We keep losing jobs trimming and piercing formed sheet panels because our flat-bed cutters can't follow the shape. I want a six-axis robot arm that carries a fibre laser cutting head, for about 200 cells a year. It has to carry 20 kg at the flange, head included, with load moments of 44, 44 and 22 N·m on the last three axes. The wrist centre should reach at least 1.6 m from the first axis, and the base should swing at least 300°. I need 150°/s or more on the big axes, 300°/s on the wrist, and 0.1 mm repeatability. Panels are never quite where they should be, so the nozzle must hold its own gap over at least 35 mm, at 150 mm/s or better. The operator must be able to shift the focus 8 mm either way by hand.

The laser is 2 kW at 1,064 nm. It arrives in a 10 mm fibre lead with a QBH plug, and the lead must never bend tighter than 100 mm radius. Nitrogen comes at 20 bar and cooling water at 3 bar. Supply is 380 V three-phase, 3 kW for the arm. Controller and laser sit in their own cabinet, so every line comes in at the foot and must travel with the arm without snagging. Sealing is IP54.

The arm comes on its own floor plate, no more than 1.2 m square, and bolts to the M16 anchors our cells already have, on an 860 mm square. Arm, plate and head together must stay under 520 kg so our lifting gear can place them. We're a machine builder with an ordinary machine shop: no dedicated steel dies at this volume, and we can't cut curved-tooth gears.

# The design

**What the load asks of each axis**

The links are 150 mm out to J2, a 790 mm lower arm, then 250 mm up and 835 mm along to the wrist centre. Stretched out, that reaches 150 + 790 + √(250² + 835²) = 1,812 mm. The flange lies 100 mm further.

- **J1** turns 20 × 2.04² = 83 kg·m² of payload, plus an estimated 110 for the arm. Its motor gives 8 N·m × 122.5 × 0.8 = 780 N·m, and 2,350 at peak. At peak it reaches 195°/s in about 0.3 s.
- **J2** holds 20 × 9.81 × 1.66 + 44 = 370 N·m of payload, with its centre as far past the wrist as the 44 N·m allow. The arm beyond it, an estimated 105 kg at 0.82 m, adds 845. That makes 1,215 N·m against 1,225 rated and 3,060 peak.
- **J3** holds 20 × 9.81 × 0.87 + 44 = 215 N·m of payload, against 410 rated and 1,030 peak. That leaves 195 for elbow and forearm, whose moment must still be worked out.
- **J4 and J5** need 44 N·m and have 1.27 × 1.9 × 42 × 0.75 = 76.
- **J6** needs 22 N·m and has 48.

J2 is the tight one. A counterweight 0.4 m behind it would need 845 / (9.81 × 0.4) = 215 kg to balance the arm. Even half of that breaks the 520 kg limit. J2 therefore carries the arm on its reducer alone, a 141:1 cycloidal unit with its own main bearings.

**Getting a fibre through a turning arm**

The fibre can't pass a slip ring, and lines outside the base would have to wrap through 340°. So J1 is hollow. Its motor stands 130 mm off the axis and drives a 100-tooth centre gear, which leaves a 60 mm tube for the lines. The three electrical cables lie in loops of about a metre inside the base, and these take the ±170°.

Fibre, gas, water and the head's wires share one slit conduit. They fill 233 of its 415 mm², or 56 %. The conduit slides and turns in its guides and is held only at the head, so twist spreads along its length.

At the wrist I considered running the fibre through the flange. With J5 bent 90°, it would have to turn at 100 mm radius within the 100 mm to the flange, with no room for a plug. The conduit therefore leaves the forearm before the wrist and arches over to the head. The last bend is 105 mm in radius. Its clamp rides with the head, so the height motion never works the fibre at its plug.

**Where the wrist motors go**

Motors behind J4 would need two drive tubes round the 50 mm line passage. With 4 mm walls and 2 mm gaps they reach 74 mm, and the spindle round them outgrows an 80 mm bearing bore. I put the J5 and J6 motors inside the forearm instead. Each drives a spur pair and a hypoid pinion in one removable housing. A wall with a rubber frame seal keeps grease off the motors.

J4, J5 and J6 run in crossed roller bearings. Their caps stand 0.2 mm clear of the housings, so the screws clamp the split outer rings. Shims behind pinions and rings set the mesh, which the repeatability depends on.

**Holding the gap without moving the arm**

Correcting height with J2 and J3 would swing over 100 kg for every ripple in the sheet. A short slide moves only the head. A 100 W motor on a 4 mm lead screw gives 3,000 / 60 × 4 = 200 mm/s and about 400 N. Slide and head together weigh about 6 kg, or 59 N. The nozzle is the electrode of a capacitive gap sensor, insulated by ceramic.

**Optics under 20 bar**

A 75 mm collimating lens and a 150 mm focusing lens sit in one threaded cell. Turning it moves both lenses, and the focus travels about three times as far the other way, so 3 mm of thread gives 8 mm of focus upward and 10 mm downward. The cover glass is 5 mm thick over a 25 mm opening: 1.2 × 2 × (12.5 / 5)² = 15 N/mm². At 3 mm it would see 42, too much for polished silica that gets spattered. The glass sits in a drawer on two thumb screws.

**Castings, blocks and bar**

Dies are out, and the big housings are hollow and curved, so they are sand-cast and then milled, with 3 mm of stock on most machined faces.

- Base and turret are cast iron, where mass does no harm.
- The lower arm is ductile iron with a 7 mm wall. Taken as a 128 × 93 mm rectangular tube under J2's full peak torque, it sees about 30 N/mm². Stiffness and the foundry set the wall, not strength.
- Elbow, forearm and wrist are A356 aluminium, because J2 and J3 must lift them.

Gear cases, slide body and head body are milled from 6061 block; caps, spindles and the head's round parts are turned. The spur gears are hobbed and case-hardened in 16MnCr5. The floor plate is laser-cut S235, welded, and milled under the foot afterwards.

We buy what we can't make: hypoid and bevel sets as lapped pairs, cycloidal reducers, servo motors with brakes, bearings, lenses, the QBH receiver and the ceramics.

**Holding it down**

The worst case is the arm pointing along a diagonal, where one corner takes the pull. J2's peak torque then puts 3,060 / 1.22 = 2.5 kN on one floor anchor, and 3,060 / 0.41 = 7.5 kN on one M16 of the foot's 290 mm square. The J1 bearings are rated for a moment of 3,920 N·m. The arm's inertia at J2's height adds to these loads and must be worked out.

**Building and servicing it**

The arm goes together upward from the plate: base and turret as one waist, J2 with the lower arm, then the elbow. The forearm is built on the bench with its wrist and twin drive, and joins at the J4 bearing. The lines go in last, and the slit conduit closes round them. Slide and head come off as one on four screws and two dowels. The encoder batteries sit outside, on the connector plate.

**Check against the brief**

- Payload 20 kg with the head: to be tested. Stretched out, J2 has only about 1 % of its rating in hand, and that rests on estimated masses: weigh the parts, and fit a larger reducer if they're heavier. If someone hangs 20 kg besides the head, J2 goes past its rating in that pose, and J3 may too.
- Wrist moments: met, 76, 76 and 48 N·m against 44, 44 and 22.
- Reach: met, 1,812 mm. Base swing: met, 340°.
- Speeds: not shown yet. 175°/s at the slowest main axis and 360°/s at the slowest wrist axis take 175 / 6 × 141 = 4,110 and 360 / 6 × 1.9 × 42 = 4,790 rpm, to be checked against the motors' data.
- Repeatability 0.1 mm: to be tested, but J1's spur pair needs less backlash first. The 0.2 mm drawn gives 0.2 / 100 / 36.75 × 1,812 = 0.1 mm at the wrist centre.
- Gap travel and speed: met, 40 mm at 200 mm/s; how well the gap is held is to be tested. Focus: 10 mm down is met by calculation; 8 mm up leaves nothing for lens tolerances, so the cell needs more than 3 mm of travel.
- Laser and plug: the optics suit 1,064 nm and the receiver takes the QBH plug. Running at 2 kW is to be tested.
- Lines: all enter at the foot. Beyond about −110° on J3 the conduit can run short, so the limit switch cuts J3 off there. The fibre's radius is 105 mm at the head; radius and snagging over the full motion are to be tested.
- Gas at 20 bar and water at 3 bar: fittings are rated for 25 bar; leak test to come.
- 380 V: not shown; motors and drives must be ordered for it. 3 kW: missed at peaks, average to be tested. J2 lifting the stretched arm at 150°/s takes 1,215 × 2.62 = 3.2 kW, so the controller must cap the power, which keeps that lift below 150°/s. The motors add up to 7.5 kW, but the average draw is estimated near 1 kW.
- IP54: to be tested.
- Plate: met, 1,040 mm square on the 860 mm anchors. Mass: met, 461 kg estimated.
- 200 a year without dies: met.

What stays open:

- The lines cut J3 to −110° to 85°, guarded by a limit switch. The trunk cable alone would allow −173°, but beyond about −110° the conduit is long enough only in some poses. A raised sector of 165° on the elbow trips the switch and leaves 360 − 165 = 195°, which costs travel but no reach. Soft limits in the controller turn J3 back 5° sooner. In a fault it still runs on past the switch while it brakes; the sector must grow by that overrun.
- J3 to J6 have no hard stops, and need them or safety-rated limits. With J6 at zero, the conduit clamp would meet the forearm at J5 = −64°, so a soft limit in the controller stops J5 at −60° there. With J6 turned, the clamp can meet the side of the forearm sooner, and the soft limits for those angles are still to be set.
- There is no breakaway mount. In a crash the ceramic nozzle holder breaks. Whether the buyer wants a mount is still to be asked.

design.py (build123d, millimetres) builds the pieces and their assembly, and ends with product, the parts list, where each made piece names the folder of its shop programs. Part 1 of 6:

FILE: design.py
"""Six-axis fibre laser cutting robot: a 20 kg hollow-wrist arm on a steel plate, with a height slide and a cutting head."""

import math
from bisect import bisect
from collections import namedtuple
from functools import cache
from itertools import accumulate

from build123d import *


# ---------------------------------------------------------------- kinds of size

Bolts = namedtuple("Bolts", "size length grip points")  # grip: from the joint face to under the head
Seat = namedtuple("Seat", "floor d height cored fit", defaults=(0, False))  # a round machined face or bore of a casting
Bearing = namedtuple("Bearing", "bore d width")
Taper = namedtuple("Taper", "bore d width cone cup")  # a taper roller bearing, and the widths of its rings
Gear = namedtuple("Gear", "module teeth width")
Motor = namedtuple("Motor", "flange plate length cap_d cap_h pilot pilot_h shaft shaft_l shoulder key end_screw bolts")
Reducer = namedtuple("Reducer", "flange_d flange_h body_d nose pilot_h carrier_d face bore ratio case_bolts carrier_bolts")
Plug = namedtuple("Plug", "thread pitch nut_d length cable")  # a round keyed plug; length: from the mouth of its socket

CENTRE = ((0, 0),)


def circle(pcd, count, first=0):
    return spokes(pcd, *(first + 360 * k / count for k in range(count)))


def spokes(pcd, *angles):
    return tuple((pcd / 2 * math.cos(math.radians(a)), pcd / 2 * math.sin(math.radians(a))) for a in angles)


def both_sides(*points):
    return tuple((x, side * y) for x, y in points for side in (1, -1))


def corners(x, y):
    return both_sides((x, y), (-x, y))


def on_x(x, way=1, at=(0, 0)):
    return Plane((x, *at), x_dir=(0, 1, 0), z_dir=(way, 0, 0))


def on_y(y, way=1, at=(0, 0)):
    return Plane((at[0], y, at[1]), x_dir=(1, 0, 0), z_dir=(0, way, 0))


def on_z(z, way=1, at=(0, 0)):
    return Plane((*at, z), x_dir=(1, 0, 0), z_dir=(0, 0, way))


# ---------------------------------------------------------------- sizes

PITCH = {3: 0.5, 4: 0.7, 5: 0.8, 6: 1, 8: 1.25, 10: 1.5, 12: 1.75, 16: 2}
CLEARANCE = {3: 3.4, 4: 4.5, 5: 5.5, 6: 6.6, 8: 9, 10: 11, 12: 13.5, 16: 17.5}
COUNTERBORE = {3: 6.5, 4: 8, 5: 10, 6: 11, 8: 15, 10: 18, 12: 20, 16: 26}
SCREW_HEAD = {3: (5.5, 2.5), 4: (7, 3), 5: (8.5, 4), 6: (10, 5), 8: (13, 6), 10: (16, 8), 12: (18, 10), 16: (24, 14)}  # ISO 4762: head, key
COUNTERSINK = 9  # ISO 10642 M4
DOWEL = {4: (12, 3.8), 12: (24, 11.8)}  # ISO 2338: length, and the drill before the reamer
STOCK = 3  # machining stock on castings
DRAFT = 2
SLIP, WIDE_SLIP = 0.03, 0.1  # taken off the diameter of a spigot, and of a large one
TIGHT = 0.02  # taken off a bore that grips
LEAD_IN = 0.5
EDGE_BREAK = 0.4  # on the cut edges of the plate and of the large castings that a hand meets
MARK_W = 2  # the zero marks of J4, J5 and J6

J2_OUT, J2_UP, LOWER_ARM, J4_UP, FOREARM, FLANGE_OUT = 150, 525, 790, 250, 835, 100
J2_POSE, J3_POSE, J5_POSE = -40, 49, 41
HEAD_ANGLE = 50  # the bracket holds the head upright when the flange dips by this much, and lets J6 turn it past the forearm

# Bought drive parts
J1_MOTOR = Motor(130, 12, 215, 88, 35, 110, 5, 24, 45, 12, 8, 10, Bolts(8, 25, 12, circle(145, 4, 45)))
J2_MOTOR = J1_MOTOR._replace(length=270, shaft_l=55, end_screw=8)
J3_MOTOR = Motor(90, 8, 125, 70, 25, 80, 3, 16, 40, 12, 5, 6, Bolts(6, 18, 8, circle(100, 4, 45)))
WRIST_MOTOR = Motor(60, 6, 112, 52, 18, 50, 2.5, 9, 25, 8, 3, 4, Bolts(4, 12, 6, circle(70, 4, 45)))
SLIDE_MOTOR = Motor(42, 5, 88, 40, 12, 30, 2.5, 8, 16, 0, 0, 0, Bolts(3, 12, 5, circle(48, 4, 45)))
J1_REDUCER = Reducer(284, 25, 230, 61, 13, 190, 69, 74, 36.75, Bolts(10, 40, 25, circle(260, 12, 15)), Bolts(12, 40, 22, circle(150, 9)))
J2_REDUCER = Reducer(222, 22, 184, 30, 30, 150, 38, 42, 141, Bolts(8, 35, 22, circle(204, 16, 11.25)), Bolts(12, 40, 22, spokes(112, 0, 24, 96, 120, 144, -24, -96, -120, -144)))
J3_REDUCER = Reducer(180, 16, 146, 16, 40, 120, 24, 30, 141, Bolts(6, 20, 9, circle(164, 12, 15)), Bolts(10, 70, 55, circle(88, 6)))
J4_BEARING, J5_BEARING, J6_BEARING = Bearing(80, 120, 16), Bearing(70, 100, 13), Bearing(60, 90, 13)  # crossed roller
PINION_BEARING, J6_SHAFT_BEARING, SCREW_BEARING = Taper(15, 35, 11.75, 11, 10), Taper(17, 40, 13.25, 12, 11), Bearing(10, 22, 6)
CAP_GAP = 0.2  # under the rim of a crossed roller bearing's cap, so that the screws press the split outer ring shut
SHIM_T, J4_SHIM_T = 0.5, 1.2  # a shim behind the head of each pinion sets its place along the teeth, and one behind each ring the backlash
J1_SEAL, J4_SEAL, J4_TAIL_SEAL, J5_SEAL, J6_SEAL = Bearing(70, 90, 10), Bearing(90, 110, 12), Bearing(60, 80, 8), Bearing(80, 95, 8), Bearing(70, 90, 10)
J6_TAIL_SEAL = Bearing(50, 58, 4)
J4_HYPOID, J5_HYPOID, J6_HYPOID, J6_BEVEL = 42, 42, 14.5, 2
J1_PINION, CENTRE_GEAR = Gear(2, 30, 20), Gear(2, 100, 16)
MOTOR_PINION, SPUR_WHEEL = Gear(1, 20, 11), Gear(1, 38, 10)
BACKLASH = 0.05  # times the module, on each wheel
CARRIER_THREAD, INPUT_GRIP, PINION_TAIL, J6_NUT_Y, JUNCTION_THREAD = 22, 13, -24, 93, 11
J3_CARRIER_RINGS = (56, 104)  # O-rings inside and outside the screws that pass through the carrier
PLUG_D, PLUG_PITCH, PLUG_L, PLUG_COLLAR = 10, 1, 8, 14  # screw plug with a captive sealing ring
BUFFER_D, BUFFER_H, BUFFER_STUD = 40, 20, Bolts(10, 12, 0, CENTRE)
MOTOR_PLUG, TRUNK_PLUG, PLUG_NUT, PLUG_GRIP = Plug(23, 1, 28, 55, 14), Plug(40, 1.5, 46, 60, 22), 10, 10
SOCKET_DEEP, SOCKET_BACK = 8, 15  # a motor's socket stands this far from the end of its brake

# Lines but for the conduit
CONDUIT_D = 28.5  # slit corrugated conduit NW 23, the smallest that leaves its lines room (56 % full)
CONDUIT_EYE = CONDUIT_D + 1  # it slides and turns in every guide between the base and the head
FIBRE_D, TRUNK_D, MAIN_CABLE_D, J3_CABLE_D, WRIST_CABLE_D, SLIDE_CABLE_D, SIGNAL_CABLE_D = 10, 22, 14, 12, 9, 8, 5
CONDUIT_SLIT, TRUNK_SLIT = CONDUIT_EYE - 4, TRUNK_D - 1  # the mouths of their eyes: the slit conduit folds in, the solid trunk hardly gives

# Plate
PLATE, PLATE_H, DECK_T, RIM_T, RIM_H = 1040, 80, 20, 6, 74
DECK = PLATE - 2 * RIM_T
NOTCH, NOTCH_SLOPE, NOTCH_H = 640, 50, 22
RIB_T, RIB_AT = 12, 200
RIB_H = PLATE_H - DECK_T - NOTCH_H
ANCHORS, ANCHOR_HOLE = corners(430, 430), 41
ANCHOR_D, ANCHOR_WELL, ANCHOR_FLOOR, ANCHOR_PLUG_IN, ANCHOR_PLUG_OVER = 70, 38, 20, 8, 0.2  # takes the nut of an M16 floor anchor and its socket
ANCHOR_PULL = Bolts(6, 10, 0, CENTRE)  # a screw in this thread draws the plug
DECK_SEAT, DECK_SEAT_X, DECK_SEAT_Y = 1, (-196, 180), 180  # milled flat for the foot after welding

# Base: z from the top of the plate
FOOT, FOOT_T, FOOT_R, FOOT_SCALLOP = 343, 24, 26, 16
FOOT_BOLTS = Bolts(16, 40, 22, corners(145, 145))
FOOT_DOWEL_D, FOOT_DOWELS = 12, ((152, 112), (-152, -112))
BASE_W, BASE_R, BASE_H, BASE_TAPER, BASE_WALL = 300, 90, 240, 3, 15
BASE_BACK, BASE_BACK_W = -188, 176  # the connector face, with its plate, batteries and stop
CARRIER_FACE = BASE_H - 4
BASE_CEILING = CARRIER_FACE - J1_REDUCER.carrier_bolts.grip
PANEL_Z, PANEL_W, PANEL_H, PANEL_T, WINDOW_W, WINDOW_H, WINDOW_DEEP = 119, 140, 198, 3, 104, 162, 26
PANEL_FACE = on_x(BASE_BACK, -1, (0, PANEL_Z))
PANEL_BOLTS = Bolts(5, 10, PANEL_T, corners(61, 90) + ((61, 0), (-61, 0)))
SOCKETS, SOCKET_D, SOCKET_FLANGE, SOCKET_BOLTS = ((-27, 1.5), (27, 1.5)), 44, 51, Bolts(3, 6, 3, corners(20, 20))  # round flange sockets of shell size 28
SOCKET_REAR, SOCKET_TAIL, SADDLE_T = 16, 52, 8  # a saddle clamp behind each socket keeps pull and twist off its contacts
SOCKET_LINES = (((0, TRUNK_D),), ((-8, MAIN_CABLE_D), (8, MAIN_CABLE_D)))  # x, d
GLAND_AT, GLAND_D, GLAND_NUT, GLAND_FLATS = (0, 54.5), 40, 7, 46  # a swivel fitting, in which the conduit turns; the hole passes the QBH plug
EARTH_AT, EARTH_LUG_T, LOCK_WASHER_T, EARTH_NUT_H = (42, 54), 0.8, 0.7, 5.2
BOND_ANGLE, BOND_BOLT = 140, Bolts(6, 10, EARTH_LUG_T + LOCK_WASHER_T, ((75, 0),))  # earths the casting, on a bare face between the carrier's screws
BOND_FACE = Plane.XY.rotated((0, 0, BOND_ANGLE)).offset(BASE_CEILING).reverse()
J1_DRAIN, J1_DRAIN_HOLE = ((-75, 0),), 18  # the low outlet of the J1 grease, reached through the window
BATTERY_AT, BATTERY_BOX, CELL_D, CELL_L = (0, -58), (112, 66, 32), 26, 50
CELL_ROOM, BATTERY_LID_BOLTS, GASKET_H, GASKET_SQUEEZE = 106, Bolts(3, 10, 3, corners(40, 29)), 1.5, 0.3
BATTERY_BOLTS, BATTERY_LEAD_D = Bolts(3, 6, 3, ((-26.5, 0), (26.5, 0))), 6
BATTERY_BOARD, BOARD_T, STANDOFF_D, STANDOFF_H, BATTERY_LEAD, BOARD_PLUGS = (84, 40), 1.6, 4.2, 12, (0, 22), (-25, 25)
BATTERY_BOARD_BOLTS = Bolts(3, 6, BOARD_T, corners(37, 15))
STOP_AT, STOP_D, STOP_CORE, STOP_H, STOP_SLEEVE_D, STOP_SLEEVE_H = (-160, 0), 36, 22, 60, 28, 22
STOP_SPIGOT, STOP_IN, STOP_BOSS, STOP_DRIFT = 30, 28, 44, 12  # pressed into the base, and driven out from below if it is bent
ZERO_PIN_D, ZERO_PIN_IN = 6, 10  # a pin through the turret's ear into the post sets J1
TUBE_BORE, TUBE_FLANGE, TUBE_TOP, TUBE_BOLTS = 60, 100, 377, Bolts(5, 14, 6, circle(87, 4, 45))  # cable tube through J1
TUBE_LINES = ((6, -11, CONDUIT_EYE), (-20, -5, MAIN_CABLE_D), (15, 15, MAIN_CABLE_D), (-8, 15, TRUNK_D))  # x, y, hole: conduit, J1, J2, trunk
TUBE_BUSH_D, TUBE_BUSH_H = 78, 11  # its free size; it closes the turret's collar and grips the three cables, but not the conduit

# Turret: the same frame as the base
TURRET_Z, TURRET_D, TURRET_TOP, TURRET_WALL = CARRIER_FACE + J1_REDUCER.face, 304, 374, 12
J1_CENTRES = J1_PINION.module * (J1_PINION.teeth + CENTRE_GEAR.teeth) / 2
J1_MOTOR_FACE = on_z(390, 1, (0, J1_CENTRES))
J1_SEAL_TOP, J1_SLEEVE_D, J1_SLEEVE_PILOT, CENTRE_GEAR_Z = 374, 112, 82, 336  # the J1 gear room
CENTRE_GEAR_BOLTS, CENTRE_GEAR_WINDOW, CENTRE_GEAR_WINDOWS = Bolts(6, 25, CENTRE_GEAR.width, circle(97, 6)), 25, circle(148, 12, 15)
SHOULDER_D, SHOULDER_FRONT, J2_SEAT_Y, SHOULDER_BACK = 256, -96, -88, -36
J2_SEAT, J2_MOTOR_FACE = on_y(J2_SEAT_Y, -1, (J2_OUT, J2_UP)), on_y(SHOULDER_BACK, 1, (J2_OUT, J2_UP))
LUG_W, LUG_IN, LUG_OUT, LUG_DROP = 22, 147, 174, 24
EAR_ANGLE, EAR_OUT, EAR_W, EAR_TOP, EAR_PAD_AT = 212, 208, 96, 348, 180
EAR = Plane.XY.rotated((0, 0, EAR_ANGLE)).offset(EAR_TOP)
EAR_PAD, EAR_RINGS = EAR.shift_origin(EAR.from_local_coords((EAR_PAD_AT, 0))), ((48, -10), (48, -47))  # holds conduit and trunk below the arm's sweep
REAR_BUFFER, FRONT_BUFFER = on_z(384, 1, (-42, -116)), on_x(100, 1, (-120, 332))  # ends of the J2 travel
TURRET_DATUM, TURRET_COLLAR = 199, 389
TURRET_EYE, EYE_BOLT = on_z(623, 1, (246, -58)), Bolts(10, 17, 0, CENTRE)  # takes an eye bolt for transport
TURRET_PLUGS, J2_PLUGS = [on_z(380, 1, at) for at in both_sides((-78, 40))], both_sides((0, 74))  # grease in and out
FIXTURE_D, TURRET_FIXTURE, ARM_FIXTURE = 9, spokes(252, 30, 150, 210), circle(40, 6)  # holes that hold a casting on the mill

# Lower arm: from J2, z along the arm
ARM_FACE, ARM_PARTING, ARM_OUTSIDE, ARM_WALL = -104, -118, -198, 7
HUB_D, HUB_OUTER_D, HUB_STEP, RECESS_D, RECESS_TOP = 250, 212, -146, 160, 68
J2_FACE = J2_SEAT_Y - J2_REDUCER.face
RECESS_FLOOR = J2_FACE - J2_REDUCER.carrier_bolts.grip
J3_SEAT_Y, J3_BOSS_D, J3_BOSS_FACE = -82, 136, -102
J3_FACE = J3_SEAT_Y - J3_REDUCER.face
# station along the arm, half width, outer face, inner face
ARM_SHAPE = [(30, 100, -195, -108), (110, 90, -196, -106), (200, 79, -197, -104), (330, 72, -198, -103), (480, 68, -198, -103), (620, 64, -197, -104),
             (710, 66, -196, -105), (788, 75, -193, -107), (865, 75, -193, -107)]
HARNESS_HOLE, HARNESS_AT, HARNESS_Y = 44, 560, -103.6  # below the sweep of the elbow
CLAMP_AT, CLAMP_PAD_Y, CLAMP_X, CLAMP_REACH, CLAMP_W, CLAMP_WALL = (132, 715), -201, -24, 46, 22, 6
CLAMP_BOLTS, CLAMP_RISE = Bolts(5, 18, 10, ((-8, 0), (8, 0))), 10
ARM_PAD_AT, ARM_PAD_HOLES = (190, 600, 660), Bolts(6, 9, 0, ((-8, 0), (8, 0)))  # for the user's own lines
ARM_PAD_T = 17  # no thicker than the threads need
ARM_HOLE, LINE_BOLT, HUB_HOLE, HUB_HOLE_D = on_y(-196, -1, (4, 226)), Bolts(6, 7, 0, CENTRE), on_x(112, 1, (-170, 0)), 8
ARM_PLUG, ZERO_PAD = on_y(-194, -1, (0, LOWER_ARM)), -HUB_D / 2 - 1
SWITCH_R, SWITCH_D, SWITCH_L, SWITCH_GAP, SWITCH_PAD_Y = 104, 12, 45, 2, -102  # the limit switch of J3
SWITCH_PAD = on_y(SWITCH_PAD_Y, 1, (0, LOWER_ARM - SWITCH_R))

# Elbow: from J3, x along the forearm
ELBOW_SIDE, ELBOW_BACK = -78, 6
ELBOW_OUTLINE = [(-112, -112, 108), (54, -112, 96), (172, 66, 40), (160, 112, 12), (30, 152, 30), (-112, 112, 36)]  # x, z, corner radius
NECK_X, NECK_SIDE, NECK_TOP, NECK_POCKETS = (50, 174), -70, 190, ((84, 150), (140, 150))
J4_REAR, J4_FRONT, J4_D, J4_NOSE_D, J4_WALL = 52, 180, 196, 164, 9
J4_BEARING_X = J4_FRONT - 3 - J4_BEARING.width
J4_RING_D, J4_RING_IN, J4_RING_FACE, J4_OFFSET, J4_OPENING = 132, 100, 141, 30, 150  # the J4 hypoid set
HYPOID_LIFT = 9  # of a pinion's axis above its ring
J4_DRIVE_AT, J4_DRIVE_FACE, J4_NOSE = (J4_RING_FACE - HYPOID_LIFT, J4_OFFSET), 146, 44
J3_FLANGE_D, J3_FLANGE_BOLTS = 176, Bolts(5, 20, 12, circle(162, 6, 30))  # carries the J3 motor
J4_CAP_BOLTS, J4_REAR_BOLTS = Bolts(5, 18, 8, circle(138, 8, 22.5)), Bolts(5, 18, 8, circle(172, 6))
J4_CAP_D, J4_CAP_T, J4_REAR_D = 158, 14, 190
J4_DRIVE_BOLTS = Bolts(6, 20, 10, both_sides((0, 37)))
ELBOW_PLUG, J3_FLANGE_PLUG, J4_PLUGS = on_y(J3_SEAT_Y, -1, (122, 46)), (-60, 0), both_sides((0, 54))  # grease in and out
J3_CAM_R, J3_CAM = 113, (-5, 160)  # a raised sector that meets the limit switch outside the reach of trunk and conduit
ELBOW_HOLES, ELBOW_EYE, ELBOW_EYE_BOLT = LINE_BOLT._replace(points=((-46, 112), (28, 124))), on_z(J4_UP + J4_D / 2 - 1, 1, (62, 0)), Bolts(8, 10, 0, CENTRE)
GUARD_T, GUARD_R, GUARD_X, GUARD_Z, GUARD_OUT, GUARD_LIP, GUARD_FLANGE = 3, 3, (-66, 177), (-61, 85), 191, 87, 90
GUARD_RELIEF, GUARD_ACCESS = 9, 12
GUARD_POSTS, GUARD_POST_FLATS = Bolts(8, 10, 0, both_sides((-54, 34))), 13  # hold the free end of the guard
GUARD_POST_BOLTS, GUARD_POST_L = GUARD_POSTS._replace(length=12, grip=GUARD_T), GUARD_OUT - GUARD_T - ELBOW_BACK - J3_FLANGE_BOLTS.grip
GUARD_BOLTS, GUARD_REST = Bolts(5, 10, GUARD_T, ((96, -10), (96, 28), (96, 66))), (146, 66)
JUNCTION_AT, JUNCTION, JUNCTION_BOLTS = (145, 57), (50, 76, 44), Bolts(4, 12, GUARD_T, ((-15, 0), (15, 0)))  # in the free corner of the guard
JUNCTION_SOCKET, OUTLET_DEEP = on_x(-JUNCTION[0] / 2 - 12, -1, (0, -28)), 8  # takes the trunk's plug
JUNCTION_OUTLETS = [(on_y(JUNCTION[2] / 2, 1, (16, -60)), J3_CABLE_D), (on_y(JUNCTION[2] / 2, 1, (-8, -20)), WRIST_CABLE_D),
                    *((on_x(-JUNCTION[0] / 2, -1, (y, -65)), WRIST_CABLE_D) for y in (-11, 11))]  # the leads of J3 to J6 are moulded in, and plug in at their motors
TRUNK_CLIP_X, TRUNK_CLIP_W, TRUNK_CLIP_T, TRUNK_CLIP_TAB = -34, 12, 1, 19  # takes the pull of the trunk off its plug
TRUNK_CLIP_HOLE, TRUNK_CLIP_BOLT = (TRUNK_CLIP_X, JUNCTION_AT[1] - TRUNK_CLIP_TAB), Bolts(5, 12, GUARD_T, CENTRE)

# Forearm: from the J4 axis above J3, x along it
NECK_START, NECK_D, FORE_WALL, COVER_WALL = J4_FRONT + J4_CAP_T + 2, 142, 6, 4.5
PASSAGE, GUIDE_D, GUIDE_END = 50, 54, 604  # the way of the lines through J4
SPINDLE_FLANGE, SPINDLE_BOLTS, J4_RING_BOLTS = 124, Bolts(6, 20, 10, circle(107, 8, 22.5)), Bolts(5, 25, 14.3, circle(70, 8))
SPINDLE_FACE, J4_RING_WEB, GUIDE_SLOT = NECK_START + 17, 10, (270, 370, 26)
SPINDLE_O_RING, SPINDLE_CORD, SPINDLE_GLAND = 53, 2.5, 2  # between spindle and tail tube; keeps the grease of J4 out of the way of the lines
SLOT_X, SLOT_LINES, SLOT_ANGLE = 322, (5.5, -5.5), 22  # where the motor cables pass the bush in the slot
# station, outer side, inner side, half height, fullness inside and outside, widest line
FORE_SHAPE = [(NECK_START + 20, -64, 62, 62, 2, 2, 0), (250, -72, 63, 64, 2.1, 2.1, -10), (300, -98, 62, 67, 2.3, 2.5, -42), (360, -124, 61, 71, 2.5, 3, -68), (430, -133, 60, 72, 2.5, 3.4, -75),
              (530, -136, 58, 72, 2.6, 3.8, -75), (566, -136, 48, 72, 2.8, 4, -75), (596, -136, 2, 72, 4, 4, -75), (630, -136, -29, 72, 6, 4, -75), (672, -136, -31, 72, 6, 4, -75),
              (720, -135, -54, 68, 4.5, 4, -75), (770, -135, -56, 67, 4, 4, -75), (FOREARM - 1, -128, -56, 68, 4.5, 3.6, -75), (FOREARM + 68, -128, -56, 68, 4.5, 3.6, -75)]
COVER_Y, COVER_START, COVER_SEAM = -96, 392, 0.6
COVER_BOLTS = Bolts(4, 16, 8, both_sides((412, 62), (478, 63), (684, 62), (784, 58), (FOREARM + 52, 30)))
COVER_PLUG = on_y(-133, -1, (FOREARM - 32, 30))
COVER_PADS, COVER_PAD_BOLT = [on_y(-137, -1, (556, z)) for z in (-4, 44)], Bolts(5, 7, 0, CENTRE)  # for the user's own lines
J5_AT = (FOREARM, 0)
WRIST_FACE, J5_CAP_Y, J5_CAP_SEAT, J5_BEARING_Y, J5_RING_Y = 50, 53, 61.5, 63, 85  # from the J4 axis toward the cover
J5_RING_D, J5_RING_IN, J6_RING_D, J6_RING_IN, RING_T, WRIST_OFFSET = 108, 84, 78, 58, 10, 23  # the J5 and J6 hypoid sets
J5_CAP_D, J5_CAP_BOLTS = 124, Bolts(4, 12, 4, circle(112, 8, 22.5))
J5_HUB_BOLTS, J5_RING_BOLTS = Bolts(5, 30, 22, spokes(57, 60, 108, 156, -60, -108, -156)), Bolts(4, 8, 4, circle(96, 12, 15))
J5_PILOT, J5_DOWEL = 45, spokes(57, 180)
J5_SLEEVE_CORD, J5_SLEEVE_GLAND, J5_SLEEVE_REBATE = 1.5, 1.15, 74.2  # an O-ring round the hub seals the J5 seal sleeve on the wrist housing
PINION_Y = J5_RING_Y + RING_T + HYPOID_LIFT
J6_LIFT, J6_SPLINE, J6_SHAFT_THREAD = 7.5, Gear(0.8, 18, 12), 14  # the J6 ring sits on a spline W16 x 0.8 x 18 to DIN 5480
TWIN_X, TWIN_L, TWIN_SEAT, TWIN_W, TWIN_BACK, TWIN_CORE, TWIN_LUGS = 660, 119, 74, 112, -21, 88, (54, 94)  # the twin drive of J5 and J6
TWIN_BOLTS, TWIN_DOWELS = Bolts(5, 30, 21.5, both_sides((722, 50), (748, 50))), both_sides((735, 50))
DAM, DAM_GAP, DAM_LEAD_IN = (757, 765), 1, 1.2  # a wall in forearm and cover parts the gear room from the motors
DAM_SEAL_W, DAM_SEAL_T, DAM_STRETCH, DAM_GLAND, DAM_GROOVE_W = 5, 4, 0.2, 4.1, 6  # a rubber frame in a groove round the pinion housing seals in that wall, squeezed by 18 %

# Spur stages of J4, J5 and J6 (z along the hypoid pinion from the gear case's joint face, x toward the motor)
SPUR_CENTRES = MOTOR_PINION.module * (MOTOR_PINION.teeth + SPUR_WHEEL.teeth) / 2
TWIN_SPLAY = 18
TWIN_PINIONS = both_sides((0, WRIST_OFFSET))
TWIN_MOTORS = both_sides((SPUR_CENTRES * math.cos(math.radians(TWIN_SPLAY)), WRIST_OFFSET + SPUR_CENTRES * math.sin(math.radians(TWIN_SPLAY))))
CASE_H, CASE_FLOOR, CASE_WALL, WHEEL_ROOM, PINION_ROOM, HOUSING_FLANGE = 33, 7, 2.5, 43, 26, 10
WHEEL_HUB, WHEEL_BORE, WHEEL_KEY, J4_HOUSING_L, PINION_WAY = 7.5, 10, 3, 47, 29
J4_CASE_BOLTS, J4_CASE_DOWELS = Bolts(4, 14, 5.5, both_sides((51, 22), (24, 24))), both_sides((38, 24))
TWIN_CASE_BOLTS, TWIN_CASE_DOWELS = Bolts(4, 18, HOUSING_FLANGE, both_sides((50, 54), (9, 56.5)) + ((50, 0),)), both_sides((36, 55))
DOWEL_D, DOWEL_PLAY = 4, 0.05
DOWEL_TIGHT, DOWEL_FREE = DOWEL_D - TIGHT, DOWEL_D + DOWEL_PLAY

# Wrist: from its centre, x along J6
WRIST_D, WRIST_REAR, WRIST_FRONT, CHEEK_D, CHEEK_IN = 104, 6, 68, 84, 27
J6_BEARING_X, J6_TAIL_X, J6_BORE, J6_THREAD, J6_WHEEL_X = 53, 9, 45, 58, 22  # inside the wrist
WRIST_PLUG = on_y(WRIST_D / 2 - 1.5, 1, (40, 0))  # grease comes in at the side cover and out here
J6_CAP_T, J6_CAP_BOLTS = 14, Bolts(3, 20, 14, circle(97, 8, 22.5))
FLANGE_D, FLANGE_T, FLANGE_PILOT, FLANGE_BOLTS, FLANGE_DOWELS = 88, 15, 54, Bolts(5, 30, 22, circle(68, 6)), circle(68, 2, 90)  # no standard pattern fits round this bore
J6_KEY, J6_KEY_L, J6_KEY_X, J6_KEY_WAYS = 5, 25, 38, (1, -1)

# Slide and head: from the wrist centre, z up along the beam
SLIDE_X, SLIDE_W, SLIDE_DEEP, SLIDE_BACK, SLIDE_SIDE, SLIDE_Z, SLIDE_END = 122, 76, 64, 9, 6, (-187, 9), 10
BRACKET_W, BRACKET_BOTTOM, SLIDE_EARS = 104, -116, (-106, -48)
SLIDE_BOLTS, SLIDE_DOWELS = Bolts(5, 18, SLIDE_BACK, both_sides((-58, 45), (-96, 45))), both_sides((-77, 45))  # z, y; in the ears, so that slide and head come off as one
BLANK_D, SLIDE_BLANKS = 14, ((153, -47), (159, -130))  # x, z: plugged holes through which screw and rail are greased
RAIL_W, RAIL_H, RAIL_L, RAIL_Z, RAIL_SUNK, BLOCK_H, BLOCK_W, BLOCK_L = 42, 9.5, 120, -102, 1, 16, 60, 74  # wide miniature profile rail 15 with a long block
RAIL_PLAY = 0.2  # in its groove; the rail is pushed against one side while it is screwed down
RAIL_BOLTS, BLOCK_BOLTS = Bolts(4, 12, 5, both_sides((-40, 11.5), (0, 11.5), (40, 11.5))), Bolts(4, 25, 21, corners(17.5, 22.5))
SHIELD_T, SHIELD_W, SHIELD_Z = 2, 80, (-200, -15)  # moves with the head, and keeps the channel covered
SCREW_X, SCREW_D, SCREW_LEAD, NUT_D, NUT_L, NUT_FLANGE, STROKE, BUMPER_H, SCREW_END = 165, 12, 4, 24, 30, 10, 40, 5, -174  # ball screw 12 x 4
NUT_BOLTS = Bolts(4, 18, NUT_FLANGE, circle(32, 4, 45))
TOP_BLOCK_Z, TOP_BLOCK_FRONT, COUPLING_D, COUPLING_L, COUPLING_Z, COUPLING_SCREWS, SHAFT_FLAT = -37, SLIDE_X + SLIDE_DEEP, 19, 18, -15, (4, 14), 3.5
TOP_BLOCK_BOLTS, TOP_BLOCK_DOWELS = Bolts(4, 35, 27, both_sides((-30, 25), (-8, 25))), both_sides((-19, 25))
CARRIAGE_Z, CARRIAGE_W = (-142, -62), 58
HEAD_X, HEAD_W, HEAD_CORNER, HEAD_Z = 220, 62, 5, (-165, -57)
HEAD_BOLTS, HEAD_DOWELS = Bolts(5, 55, 43, both_sides((-76, 23.5), (-128, 23.5))), both_sides((-102, 23.5))  # z, y
LENS_D, LENS_RIM, LENS_CLEAR, FOCUS_LENS_Z, COLLIMATOR_LENS_Z, GLASS_Z, GLASS_T = 30, 2.5, 26, -135, -68, -161.8, 5  # lenses of 75 and 150 focal length, and a glass for 20 bar
# Both lenses sit in a cell that is turned by thumb, or by a pin in one of its holes. As drawn the focus lies 1 below the nozzle; it moves three times as far as the cell, the other way.
FOCUS_D, FOCUS_Z, FOCUS_STEP, FOCUS_THREAD, FOCUS_TRAVEL = 36, (-150, -60), -137, (30, 1.5), 3
FOCUS_KNURL, FOCUS_WINDOW, FOCUS_WINDOW_DEEP, FOCUS_PIN_D, FOCUS_PINS = (35, -109, -95), (36, 16), 21, 3, 8
FOCUS_CORD, FOCUS_GLAND = 1.5, 1.32  # soft O-rings that only keep dust out: squeezed by 12 %, they drag with about 0.25 N m, or 14 N at the knurl
FOCUS_TOP_D, FOCUS_WIDE, FOCUS_RINGS = 38, -112, ((35, -85), (33, -120))  # the bore is wider down past the window, so that the lower O-ring clears its edges
RETAINER_THREAD, RETAINER_H = (30.5, 0.5), 4
DRAWER_W, DRAWER_H, DRAWER_PLAY, DRAWER_EARS, DRAWER_BOLTS = 35, 10, 0.1, 56, Bolts(3, 12, 6, ((-24, 0), (24, 0)))  # carries the cover glass
GLASS_SEAL, GLASS_SEAL_FREE, GLASS_SEAL_TIGHT = Bearing(24, 32, GLASS_Z - HEAD_Z[0]), 3.4, 0.08  # a sprung PTFE ring, drawn as fitted
COLLIMATOR_D, COLLIMATOR_TOP, QBH_D, QBH_IN, RECEIVER_H, RECEIVER_THREAD = 42, 9, 22, 22, 30, (30, 1.5)  # a bought QBH receiver on the collimator takes the plug of the fibre
CENTRING, CENTRING_DEEP, CENTRING_SCREW = 0.5, 8, 4  # two set screws push the collimator against two plungers, and so centre the beam in the nozzle
OPTIC_D, OPTIC_BOLTS = 60, Bolts(4, 12, 6, circle(51, 4, 45))
NOSE_BOLTS, NOSE_DOWELS = OPTIC_BOLTS._replace(points=spokes(51, 65, 115, -65, -115)), both_sides((0, 25))
NOSE_END, CONE_D, INSULATOR_H, CONE_END, HOLDER_END, NOZZLE_TIP, NOZZLE_BORE = -195, 32, 6, -244, -269, -283, 1.5
CONE_BAND, CONE_END_D = 18, 23
# The nozzle's signal: a brass insert and ring in the ceramic holder, a sprung pin in the cone's end, and a wire up a hole to a coaxial socket
CONTACT_R, CONTACT_HOLE, CONTACT_SLEEVE_D, CONTACT_L, CONTACT_PIN_D, CONTACT_SUNK = 8.7, 3, 3.1, 12, 1.4, 0.5
COAX_PORT, COAX_THREAD, COAX_PAD, COAX_STUD, COAX_TAP, COAX_DRILL = on_y(CONE_D / 2 - 1, 1, (0, -213)), (6, 0.75), 10, 3.5, 4.7, (5.2, 7)
NOSE_THREAD, CONE_THREAD, HOLDER_THREAD, NOZZLE_THREAD = (24, 1.5), (18, 1.5), (12, 1), (8, 1)
WATER_AT, WATER_Z, WATER_TUBE, GAS_Z, GAS_TUBE, QBH_PORTS = (-19, 15), (-99, -146), 6, -179, 6, (-5.5, 5.5)  # on the far side of the head
SENSOR_AT, SENSOR_BOARD, SENSOR_BOX, SENSOR_BOX_H, SENSOR_LEDGE = (6, -118), (58, 26), (80, 34), 26, 9
SENSOR_BOARD_BOLTS, SENSOR_BOX_BOLTS = Bolts(3, 6, BOARD_T, ((-25, 0), (25, 0))), Bolts(3, 25, 19.5, ((-35, 0), (35, 0)))
SENSOR_LEADS, SENSOR_LEAD_D, SENSOR_BUSH_D, SENSOR_LID, SENSOR_SOCKET = ((7.8, -5), (-6, -5)), 3.5, 6, 4, (10, 0.75)
# The conduit ends in a clamp on a stay that rides with the head, so that the slide never works the fibre at its plug
STAY_T, STAY_X, STAY_FOOT, STAY_KNEE, STAY_BOLTS = 10, (-30, -13), -91, (60, 72), Bolts(5, 18, 10, ((-21.5, -68), (-21.5, -84)))
FIBRE_R, FIBRE_RISE, FIBRE_BEND = 105, 62, 70  # from the clamp, over the slide's motor, to the plug: the radius that a fibre bears lifts this arch
JAW_L, JAW_H, JAW_BORE = 52, 25, 33
WRIST_CLAMP_BOLTS, SLEEVE_D, SLEEVE_COLLAR, SLEEVE_END = Bolts(4, 60, 2 * JAW_H, ((-21.5, 0), (21.5, 0))), 34, (37, 2), 7
SLEEVE_FLOOR = CLAMP_W / 2 + SLEEVE_COLLAR[1] - SLEEVE_END
SLEEVE_LINES = ((JAW_H - HEAD_W / 2, 0, FIBRE_D), (-0.5, 8, WATER_TUBE), (6.5, -4, WATER_TUBE), (-0.5, -8, GAS_TUBE), (6.5, 4, SIGNAL_CABLE_D))  # y, z, d


# ---------------------------------------------------------------- sketches and features


def half_section(profile):
    """The half section of a round piece from its corners (diameter, z) or (diameter, z, chamfer)."""
    with BuildSketch(Plane.XZ) as sketch:
        Polygon(*chamfered(profile), align=None)
    return sketch.sketch.faces()[0]


def chamfered(profile):
    """The corners of a profile as (radius, z), with its chamfers cut."""
    spots, out = [Vector(p[0] / 2, p[1]) for p in profile], []
    for k, (corner, p) in enumerate(zip(profile, spots)):
        sides = [p + (q - p).normalized() * corner[2] for q in (spots[k - 1], spots[(k + 1) % len(spots)])] if len(corner) > 2 else [p]
        out += [(q.X, q.Y) for q in sides]
    return out


def outline(plane, points):
    """A flat face from corners (x, y) or (x, y, radius)."""
    with BuildSketch() as sketch:
        Polygon(*(p[:2] for p in points), align=None)
        for x, y, radius in (p for p in points if len(p) > 2):
            fillet(sketch.vertices().sort_by_distance((x, y, 0))[0], radius)
    face = sketch.faces()[0]
    return plane * (face if face.normal_at().Z > 0 else -face)


def oblong(plane, x0, x1, y0, y1, radius=None):
    return outline(plane, [(x, y, radius) if radius else (x, y) for x, y in ((x0, y0), (x1, y0), (x1, y1), (x0, y1))])


def disc(plane, d):
    return Face(Wire.make_circle(d / 2, plane))


def drafted(face, reach, taper=1.2):
    """A block that narrows both ways from a face in the parting."""
    return Solid.extrude_taper(face, face.normal_at() * reach, taper) + Solid.extrude_taper(-face, face.normal_at() * -reach, taper)


def rounds(plane, profile, points=CENTRE, mode=Mode.ADD):
    """Adds or cuts a round shape at each point of a plane."""
    shape = Solid.revolve(half_section(profile), 360, Axis.Z)
    add([plane.location * Pos(*p) * shape for p in points], mode=mode)


def boss(plane, d, height, points=CENTRE, taper=0, mode=Mode.ADD):
    """A round boss that stands on the plane."""
    rounds(plane, [(0, 0), (d, 0), (d - 2 * height * math.tan(math.radians(taper)), height), (0, height)], points, mode)


def bore(plane, d, depth, points=CENTRE):
    """A flat-bottomed or through hole, down from the plane."""
    boss(plane.offset(-depth), d, depth, points, mode=Mode.SUBTRACT)


def pilot(plane, d, depth, points=CENTRE):
    """A bore that takes a spigot or a bearing, with its lead-in."""
    rounds(plane, [(0, 0), (d + 2 * LEAD_IN, 0), (d, -LEAD_IN), (d, -depth), (0, -depth)], points, Mode.SUBTRACT)


def drill(plane, d, depth, points=CENTRE):
    """A blind hole that ends in the point of a 140 degree drill."""
    rounds(plane, [(0, 0), (d, 0), (d, -depth), (0, -depth - 0.182 * d)], points, Mode.SUBTRACT)


def thread_depth(bolts):
    return math.ceil(2 * (bolts.length - bolts.grip + 1.5 * PITCH[bolts.size])) / 2


def tap(plane, bolts):
    """Blind tapped holes under a joint face, drilled two pitches deeper than the thread."""
    d, core, depth = bolts.size, round(bolts.size - PITCH[bolts.size], 1), thread_depth(bolts)
    deep = depth + 2 * PITCH[d]
    rounds(plane, [(0, 0), (d, 0), (d, -depth), (core, -depth), (core, -deep), (0, -deep - 0.182 * core)], bolts.points, Mode.SUBTRACT)


def clear(plane, bolts, thickness=None):
    """Clearance holes above a joint face, counterbored where the piece is thicker than the grip."""
    d, wide = CLEARANCE[bolts.size], COUNTERBORE[bolts.size]
    top = [(d, bolts.grip), (wide, bolts.grip), (wide, thickness), (0, thickness)] if thickness else [(d, bolts.grip), (0, bolts.grip)]
    rounds(plane, [(0, 0), (d, 0), *top], bolts.points, Mode.SUBTRACT)


def dowel_depth(d):
    return DOWEL[round(d)][0] / 2 + 1


def ream(plane, d, points):
    """Blind holes for half of a dowel."""
    deep, drilled = dowel_depth(d), DOWEL[round(d)][1]
    rounds(plane, [(0, 0), (d, 0), (d, -deep), (drilled, -deep), (drilled, -deep - 1), (0, -deep - 1 - 0.182 * drilled)], points, Mode.SUBTRACT)


def mark(plane, start, end, depth):
    """A zero mark, cut along the plane's x."""
    extrude(oblong(plane, start - MARK_W / 2, end + MARK_W / 2, -MARK_W / 2, MARK_W / 2, MARK_W / 2 - 0.01), -depth, mode=Mode.SUBTRACT)


def inside_corner(solid, edge):
    p = edge @ 0.5
    normals = [face.normal_at(p) for face in solid.faces() if any(edge.is_same(other) for other in face.edges())]
    return len(normals) == 2 and normals[0].get_angle(normals[1]) > 1 and solid.is_inside(p + (normals[0] - normals[1]).normalized() * 0.1)


def blend(casting, radius):
    """Rounds the inside corners that the last feature has made."""
    fillet([edge for edge in casting.edges(Select.NEW) if inside_corner(casting.solid(), edge)], radius)


def groove(d, z0, z1):
    revolve(half_section([(d, z0), (d + 12, z0), (d + 12, z1), (d, z1)]), Axis.Z, mode=Mode.SUBTRACT)


def machine(seats):
    for seat in seats.values():
        (pilot if seat.fit else bore)(seat.floor.offset(seat.height), seat.d, seat.height)


def key_depth(key):
    """DIN 6885: how far the keyway reaches into the hub."""
    return {3: 1.4, 4: 1.8, 5: 2.3, 8: 3.3}[key]


def keyway(d, key, z0, z1, way=1):
    extrude(oblong(on_z(z0), 0, way * (d / 2 + key_depth(key)), -key / 2, key / 2), z1 - z0, mode=Mode.SUBTRACT)


def spline(gear, z, play=0):
    """The section of a splined shaft; its flanks are straight"""
    d, step = gear.module * (gear.teeth + 2), 360 / gear.teeth
    flanks = ((d - 2.2 * gear.module, -0.4), (d - 0.2 * gear.module, -0.12), (d - 0.2 * gear.module, 0.12), (d - 2.2 * gear.module, 0.4))
    return outline(on_z(z), [spokes(size + play, (k + turn) * step)[0] for k in range(gear.teeth) for size, turn in flanks])


def fitted_key(d, key, z0, z1):
    """The key that a bought shaft comes with."""
    extrude(oblong(on_z(z0), d / 4, d / 2 + key_depth(key) - 0.2, 0.01 - key / 2, key / 2 - 0.01), z1 - z0)


def teeth(gear, z):
    """The face of a spur wheel with 20 degree involute teeth; a tooth stands on +x."""
    m, count = gear.module, gear.teeth
    pitch, root, tip = m * count / 2, m * (count / 2 - 1.25), m * (count / 2 + 1)
    base = pitch * math.cos(math.radians(20))
    unwound = lambda r: math.tan(math.acos(min(base / r, 1))) - math.acos(min(base / r, 1))
    half = lambda r: (math.pi / 2 - BACKLASH) / count + unwound(pitch) - unwound(r)
    at = lambda r, a: Vector(r * math.cos(a), r * math.sin(a), z)
    low, step, edges = root + 0.3 * m, 2 * math.pi / count, []
    flank, foot = [low + (tip - low) * k / 4 for k in range(5)], half(low) + 0.25 * m / root
    for a in (k * step for k in range(count)):
        edges += [Edge.make_line(at(root, a - foot), at(low, a - half(low))), Edge.make_spline([at(r, a - half(r)) for r in flank]),
                  Edge.make_three_point_arc(at(tip, a - half(tip)), at(tip, a), at(tip, a + half(tip))),
                  Edge.make_spline([at(r, a + half(r)) for r in flank[::-1]]), Edge.make_line(at(low, a + half(low)), at(root, a + foot)),
                  Edge.make_three_point_arc(at(root, a + foot), at(root, a + step / 2), at(root, a + step - foot))]
    return Face(Wire(edges))


def tip_d(gear):
    return gear.module * (gear.teeth + 2)


# ---------------------------------------------------------------- sculpted bodies


def section(x, y0, y1, z0, z1, n, mid, slope, side):
    """The outline across X at x: y0 to y1 wide at height mid, z0 to z1 high. n: 2 an ellipse, 3 full, 6 nearly square; (above, below) if they differ. Both halves lean in from mid by slope, the draft."""
    y, half, edges = (y0 + y1) / 2, (y1 - y0) / 2, []
    for high, power in zip((z1 - mid, z0 - mid), n if isinstance(n, tuple) else (n, n)):
        if abs(high) < 1e-6:
            edges.append(Edge.make_line((x, y1, mid), (x, y0, mid)))
            continue
        lean = min(slope * abs(high), 0.6 * half)
        turns = [k * math.pi / 400 for k in range(401)]
        rise = [abs(math.sin(t)) ** (2 / power) if 0 < k < 400 else 0 for k, t in enumerate(turns)]
        fine = [Vector(x, y + (half - lean * r) * math.copysign(abs(math.cos(t)) ** (2 / power), math.cos(t)), mid + high * r) for t, r in zip(turns, rise)]
        run = [0, *accumulate((b - a).length for a, b in zip(fine, fine[1:]))]
        spots = [(bisect(run, s := run[-1] * k / 12) - 1, s) for k in range(1, 12)]
        points = [fine[0], *(fine[i] + (fine[i + 1] - fine[i]) * ((s - run[i]) / (run[i + 1] - run[i])) for i, s in spots), fine[-1]]
        ways = [Vector(0, -lean, way * high).normalized() * (run[-1] / 12) for way in (1, -1)]
        edges.append(Edge.make_spline(points, ways, parameters=list(range(13)), scale=False))
    return Wire([edges[side < 0], Edge.make_line((x, y0, mid), (x, y1, mid))] if side else edges)


def rounded(s, depth, how):
    """Rows that close the end s over depth: a "dome", a barrel about "y" or "z" (which narrows at its tip, for draft), or "flat" with an edge of that radius."""
    x, y0, y1, z0, z1, n, mid = s
    y, out = (y0 + y1) / 2, []
    for f in (0.12, 0.2, 0.3, 0.4, 0.5, 0.6, 0.7, 0.8, 0.87, 0.93, 0.97, 0.99, 1):
        fy, fz = {"dome": (f, f), "y": (1, f), "z": (f, 1 - (1 - f) ** 4 * 1.3), "flat": (1, 1)}[how]
        edge = abs(depth) * (1 - f) * (how == "flat")
        out.append((x + depth * (1 - math.sqrt(1 - f * f)), y + (y0 - y) * fy + edge, y + (y1 - y) * fy - edge, mid + (z0 - mid) * fz + edge, mid + (z1 - mid) * fz - edge, n, mid))
    return out


def even(rows):
    """Rows at even steps, on curves that pass through the given ones and never overshoot them: a loft through uneven sections bulges."""
    flat = [(*r[:5], *(r[5] if isinstance(r[5], tuple) else (r[5], r[5])), r[6]) for r in rows]
    steps = [math.hypot(b[0] - a[0], max(abs(v - u) for u, v in zip(a[1:5], b[1:5]))) for a, b in zip(flat, flat[1:])]
    rates = [[(v - u) / h for u, v in zip(a, b)] for a, b, h in zip(flat, flat[1:], steps)]
    slopes = [rates[0], *([2 * p * q / (p + q) if p * q > 0 else 0 for p, q in zip(a, b)] for a, b in zip(rates, rates[1:])), rates[-1]]
    out, count = [], min(max(round(sum(steps) / 15), 20), 40)
    for i in range(count):
        s, k = i * sum(steps) / (count - 1), 0
        while k < len(steps) - 1 and s > steps[k]:
            s, k = s - steps[k], k + 1
        t, h = s / steps[k], steps[k]
        r = [(1 + 2 * t) * (1 - t) ** 2 * a + t * (1 - t) ** 2 * h * p + t * t * (3 - 2 * t) * b + t * t * (t - 1) * h * q for a, b, p, q in zip(flat[k], flat[k + 1], slopes[k], slopes[k + 1])]
        out.append((*r[:5], (r[5], r[6]), r[7]))
    return out


def laid(rows, wall, start, end, past):
    rows = [(*r[:5], r[5] if len(r) > 5 else 2.5, r[6] if len(r) > 6 else (r[3] + r[4]) / 2) for r in rows]
    if wall:
        slope = lambda k, i: (rows[min(k + 1, len(rows) - 1)][i] - rows[max(k - 1, 0)][i]) / (rows[min(k + 1, len(rows) - 1)][0] - rows[max(k - 1, 0)][0])
        rows = [(r[0], *(r[i] + wall * math.hypot(1, slope(k, i)) * (1 if i % 2 else -1) for i in range(1, 5)), *r[5:]) for k, r in enumerate(rows)]
    for way, how in ((1, start), (-1, end)):
        first, rest = (rows[0], rows[1:]) if way > 0 else (rows[-1], rows[-2::-1])
        first = (first[0] + way * (wall if how else -past * bool(wall)), *first[1:])
        rows = ((rounded(first, way * max(how[0] - wall, 1), how[1]) if how else [first]) + rest)[::way]
    return even(rows)


def body(rows, wall=0.0, start=None, end=None, side=0, past=1.0, draft=1.5, at=Plane.XY):
    """A smooth solid along X through rows (x, y0, y1, z0, z1, n, mid); n and mid may be left off; mid = z0 (a flat bottom) is for solid bodies with square or dome ends only.
    start, end: (depth, "dome", "y", "z" or "flat") closes that end inside the first or last x, round or with an edge radius, and the next row lies further in than depth; None cuts it square and leaves it open.
    With wall: the room inside, which runs past an open end. side: 1 or -1 gives only what lies above or below mid; a room then reaches 1 past it, so that a half shell is the one less the other. at: where X, Y and Z lie."""
    rows = [(*r[:6], r[6] - side * bool(wall)) for r in laid(rows, wall, start, end, past)]
    near = [(rows[max(k - 1, 0)], rows[min(k + 1, len(rows) - 1)]) for k in range(len(rows))]
    steep = [min(math.hypot(1, max(abs(b[1] - a[1]), abs(b[2] - a[2])) / (b[0] - a[0])), 4) for a, b in near]
    return Solid.make_loft([at * section(*r, math.tan(math.radians(draft)) * s, side) for r, s in zip(rows, steep)])


ARM_PLANE = Plane((0, 0, 0), x_dir=(0, 0, 1), z_dir=(0, 1, 0))
ARM_ROWS = [(z, -half, half, outer, inner, (4, 3.5), ARM_PARTING) for z, half, outer, inner in ARM_SHAPE]
ARM_END = (ARM_SHAPE[-1][1], "z")
FORE_ROWS = [(x, -half, half, outer, inner, (full_in, full_out), widest) for x, outer, inner, half, full_in, full_out, widest in FORE_SHAPE]
FORE_END = (FORE_SHAPE[-1][3], "z")


@cache
def fore_body(wall=0):
    return body(FORE_ROWS, wall, end=FORE_END, draft=0, at=on_y(0))


# ---------------------------------------------------------------- plate


def deck_seat():
    return oblong(on_z(DECK_T), *DECK_SEAT_X, -DECK_SEAT_Y, DECK_SEAT_Y, FOOT_R)

def make_deck():
    with BuildPart() as deck:
        extrude(oblong(on_z(0), -DECK / 2, DECK / 2, -DECK / 2, DECK / 2), DECK_T)
        bore(on_z(DECK_T), ANCHOR_HOLE, DECK_T, ANCHORS)
        extrude(deck_seat(), -DECK_SEAT, mode=Mode.SUBTRACT)
        bore(on_z(DECK_T), FOOT_BOLTS.size, DECK_T, FOOT_BOLTS.points)
        bore(on_z(DECK_T), FOOT_DOWEL_D - TIGHT, DECK_T, FOOT_DOWELS)
    return deck.part


def make_rim_bar():
    """Each bar laps over the end of the next."""
    low, high = NOTCH / 2, NOTCH / 2 - NOTCH_SLOPE
    with BuildPart() as bar:
        extrude(outline(on_z(0), [(-DECK / 2, 0), (-low, 0), (-high, NOTCH_H), (high, NOTCH_H), (low, 0), (PLATE / 2, 0), (PLATE / 2, RIM_H), (-DECK / 2, RIM_H)]), RIM_T)
    return bar.part


def make_rib():
    """Two pairs cross in half laps under the deck."""
    with BuildPart() as rib:
        with BuildSketch():
            Rectangle(DECK, RIB_H)
            with Locations((RIB_AT, RIB_H / 2), (-RIB_AT, RIB_H / 2)):
                Rectangle(RIB_T + 1.2, RIB_H + 0.6, mode=Mode.SUBTRACT)
        extrude(amount=RIB_T)
    return rib.part


ANCHOR_POST = [(CLEARANCE[16], 0), (ANCHOR_D, 0, 1), (ANCHOR_D, PLATE_H - DECK_T, 1), (ANCHOR_WELL, PLATE_H - DECK_T), (ANCHOR_WELL, ANCHOR_FLOOR), (CLEARANCE[16], ANCHOR_FLOOR)]
ANCHOR_PLUG = [(0, -ANCHOR_PLUG_IN), (ANCHOR_WELL + ANCHOR_PLUG_OVER, -ANCHOR_PLUG_IN, 1), (ANCHOR_WELL + ANCHOR_PLUG_OVER, 0), (ANCHOR_HOLE - 1, 0), (ANCHOR_HOLE - 1, DECK_T, 0.5), (0, DECK_T)]
ANCHOR_PLUG_NECK = (ANCHOR_WELL - 1, 3.5 - ANCHOR_PLUG_IN, 0)  # leaves a ring that grips


def make_anchor_post():
    with BuildPart() as post:
        revolve(half_section(ANCHOR_POST), Axis.Z)
    return post.part


def make_anchor_plug():
    with BuildPart() as plug:
        revolve(half_section(ANCHOR_PLUG), Axis.Z)
        groove(*ANCHOR_PLUG_NECK)
        tap(on_z(DECK_T), ANCHOR_PULL)
    return plug.part


# ---------------------------------------------------------------- base

BASE_SEATS = {
    "top face": Seat(on_z(BASE_H), 236, STOCK, 96),
    "carrier pilot": Seat(on_z(CARRIER_FACE), J1_REDUCER.carrier_d, BASE_H - CARRIER_FACE, 96, True),
    "tube opening": Seat(on_z(BASE_CEILING - STOCK), TUBE_FLANGE + 4, CARRIER_FACE - BASE_CEILING + STOCK, 96),
    "stop pad": Seat(on_z(BASE_H, 1, STOP_AT), STOP_BOSS + 4, STOCK),
    "seat of the stop post": Seat(on_z(BASE_H - STOP_IN, 1, STOP_AT), STOP_SPIGOT - 2 * TIGHT, STOP_IN, 0, True),
    "face under the carrier screws": Seat(on_z(BASE_CEILING, -1), 184, STOCK, 96),
    **{f"foot pad {k + 1}": Seat(on_z(FOOT_BOLTS.grip, 1, at), 34, FOOT_T - FOOT_BOLTS.grip) for k, at in enumerate(FOOT_BOLTS.points)},
}


def base_plan(z, wall):
    """The plan of the base's wall."""
    with BuildSketch(on_z(z)) as plan:
        RectangleRounded(BASE_W - 2 * wall, BASE_W - 2 * wall, BASE_R - wall)
    return plan.sketch.faces()[0]


@cache
def base_outside():
    half, waist, back = FOOT / 2, FOOT / 2 - FOOT_SCALLOP, BASE_BACK - 5.9
    side = [(half, -half, FOOT_R), (half, -105, 30), (waist, -80, 30), (waist, 80, 30), (half, 105, 30)]
    foot = [(*tuple(Vector(x, y).rotate(Axis.Z, 90 * k))[:2], r) for k in range(4) for x, y, r in side]
    with BuildPart() as shell:
        extrude(base_plan(-STOCK, 0), BASE_H + STOCK - 2, taper=BASE_TAPER)
        extrude(outline(on_z(-STOCK), foot), FOOT_T + STOCK, taper=DRAFT)
        blend(shell, 5)
        extrude(oblong(on_z(-STOCK), back, -90, -BASE_BACK_W / 2, BASE_BACK_W / 2, 14), BASE_H + STOCK - 2, taper=1.02)
        fillet(shell.faces().sort_by(Axis.Z)[-1].edges(), 6)
        boss(on_z(BASE_H - 4), 232, 4 + STOCK, taper=10)
        blend(shell, 3)
        boss(on_z(BASE_H - 4, 1, STOP_AT), STOP_BOSS, 4 + STOCK, taper=10)
    return shell.part


@cache
def base_room():
    # the hollow of the base
    with BuildPart() as room:
        extrude(base_plan(-STOCK, BASE_WALL), BASE_CEILING + STOCK + 6, taper=BASE_TAPER)
        extrude(oblong(on_z(-STOCK), BASE_BACK + BASE_WALL, -90, BASE_WALL - BASE_BACK_W / 2, BASE_BACK_W / 2 - BASE_WALL, 10), BASE_CEILING - 4, taper=1.5)
        fillet(room.faces().sort_by(Axis.Z)[-1].edges(), 6)
        boss(on_z(BASE_CEILING + 7, -1), 182, 7 + STOCK, taper=10, mode=Mode.SUBTRACT)
        boss(on_z(BASE_CEILING - 5), TUBE_FLANGE - 2, BASE_H + STOCK - BASE_CEILING + 5)
    return room.part


def base_window():
    return oblong(PANEL_FACE, -WINDOW_W / 2, WINDOW_W / 2, -WINDOW_H / 2, WINDOW_H / 2, 12)


def make_base():
    with BuildPart() as base:
        add(base_outside())
        add(base_room(), mode=Mode.SUBTRACT)
        bore(on_z(0), 2 * FOOT, STOCK)
        extrude(oblong(on_x(BASE_BACK, -1), -FOOT, FOOT, -2 * BASE_H, 10), 20, mode=Mode.SUBTRACT)
        machine(BASE_SEATS)
        extrude(base_window(), -WINDOW_DEEP, mode=Mode.SUBTRACT)
        tap(PANEL_FACE, PANEL_BOLTS)
        clear(on_z(0), FOOT_BOLTS)
        clear(on_z(CARRIER_FACE, -1), J1_REDUCER.carrier_bolts)
        bore(on_z(BASE_H, 1, STOP_AT), STOP_DRIFT, STOP_IN + 8)
        bore(on_z(CARRIER_FACE), J1_DRAIN_HOLE, CARRIER_FACE - BASE_CEILING, J1_DRAIN)
        tap(BOND_FACE, BOND_BOLT)
        ream(on_z(0).reverse(), FOOT_DOWEL_D + DOWEL_PLAY, [(x, -y) for x, y in FOOT_DOWELS])
    return base.part


# ---------------------------------------------------------------- turret

J2_DEEP = J2_REDUCER.pilot_h + 1
J2_WALL = SHOULDER_BACK - J2_SEAT_Y - J2_DEEP
TURRET_SEATS = {
    "J1 joint face": Seat(on_z(TURRET_Z, -1), J1_REDUCER.flange_d + 4, STOCK, J1_REDUCER.body_d - 16),
    "J1 reducer pilot": Seat(on_z(TURRET_Z + J1_REDUCER.pilot_h + 1, -1), J1_REDUCER.body_d, J1_REDUCER.pilot_h + 1, J1_REDUCER.body_d - 16, True),
    "J1 motor face": Seat(J1_MOTOR_FACE, 200, STOCK, 70),
    "J1 motor pilot": Seat(J1_MOTOR_FACE.offset(-7), J1_MOTOR.pilot, 7, 70, True),
    "face under the seal": Seat(on_z(J1_SEAL_TOP - J1_SEAL.width, -1), J1_SEAL.d + 10, STOCK, 66),
    "seal seat": Seat(on_z(J1_SEAL_TOP, -1), J1_SEAL.d, J1_SEAL.width, 66, True),
    "tube opening": Seat(on_z(TURRET_COLLAR + 1, -1), J1_SEAL.bore + 5, TURRET_COLLAR + 1 - J1_SEAL_TOP, 66),
    "rear buffer pad": Seat(REAR_BUFFER, BUFFER_D + 10, STOCK),
    "ear pad": Seat(EAR_PAD, 52, 2 * STOCK),
    **{f"grease pad {k + 1}": Seat(pad, 30, STOCK) for k, pad in enumerate(TURRET_PLUGS)},
    "front buffer pad": Seat(FRONT_BUFFER, BUFFER_D + 6, 20),
    "J2 joint face": Seat(J2_SEAT, J2_REDUCER.flange_d + 4, J2_SEAT_Y - SHOULDER_FRONT, J2_REDUCER.body_d - 8),
    "J2 reducer pilot": Seat(J2_SEAT.offset(-J2_DEEP), J2_REDUCER.body_d, J2_DEEP, J2_MOTOR.pilot - 8, True),
    "J2 motor face": Seat(J2_MOTOR_FACE, 186, STOCK, J2_MOTOR.pilot - 8),
    "J2 motor pilot": Seat(J2_MOTOR_FACE.offset(-J2_WALL - 1), J2_MOTOR.pilot, J2_WALL + 1, J2_MOTOR.pilot - 8, True),
}
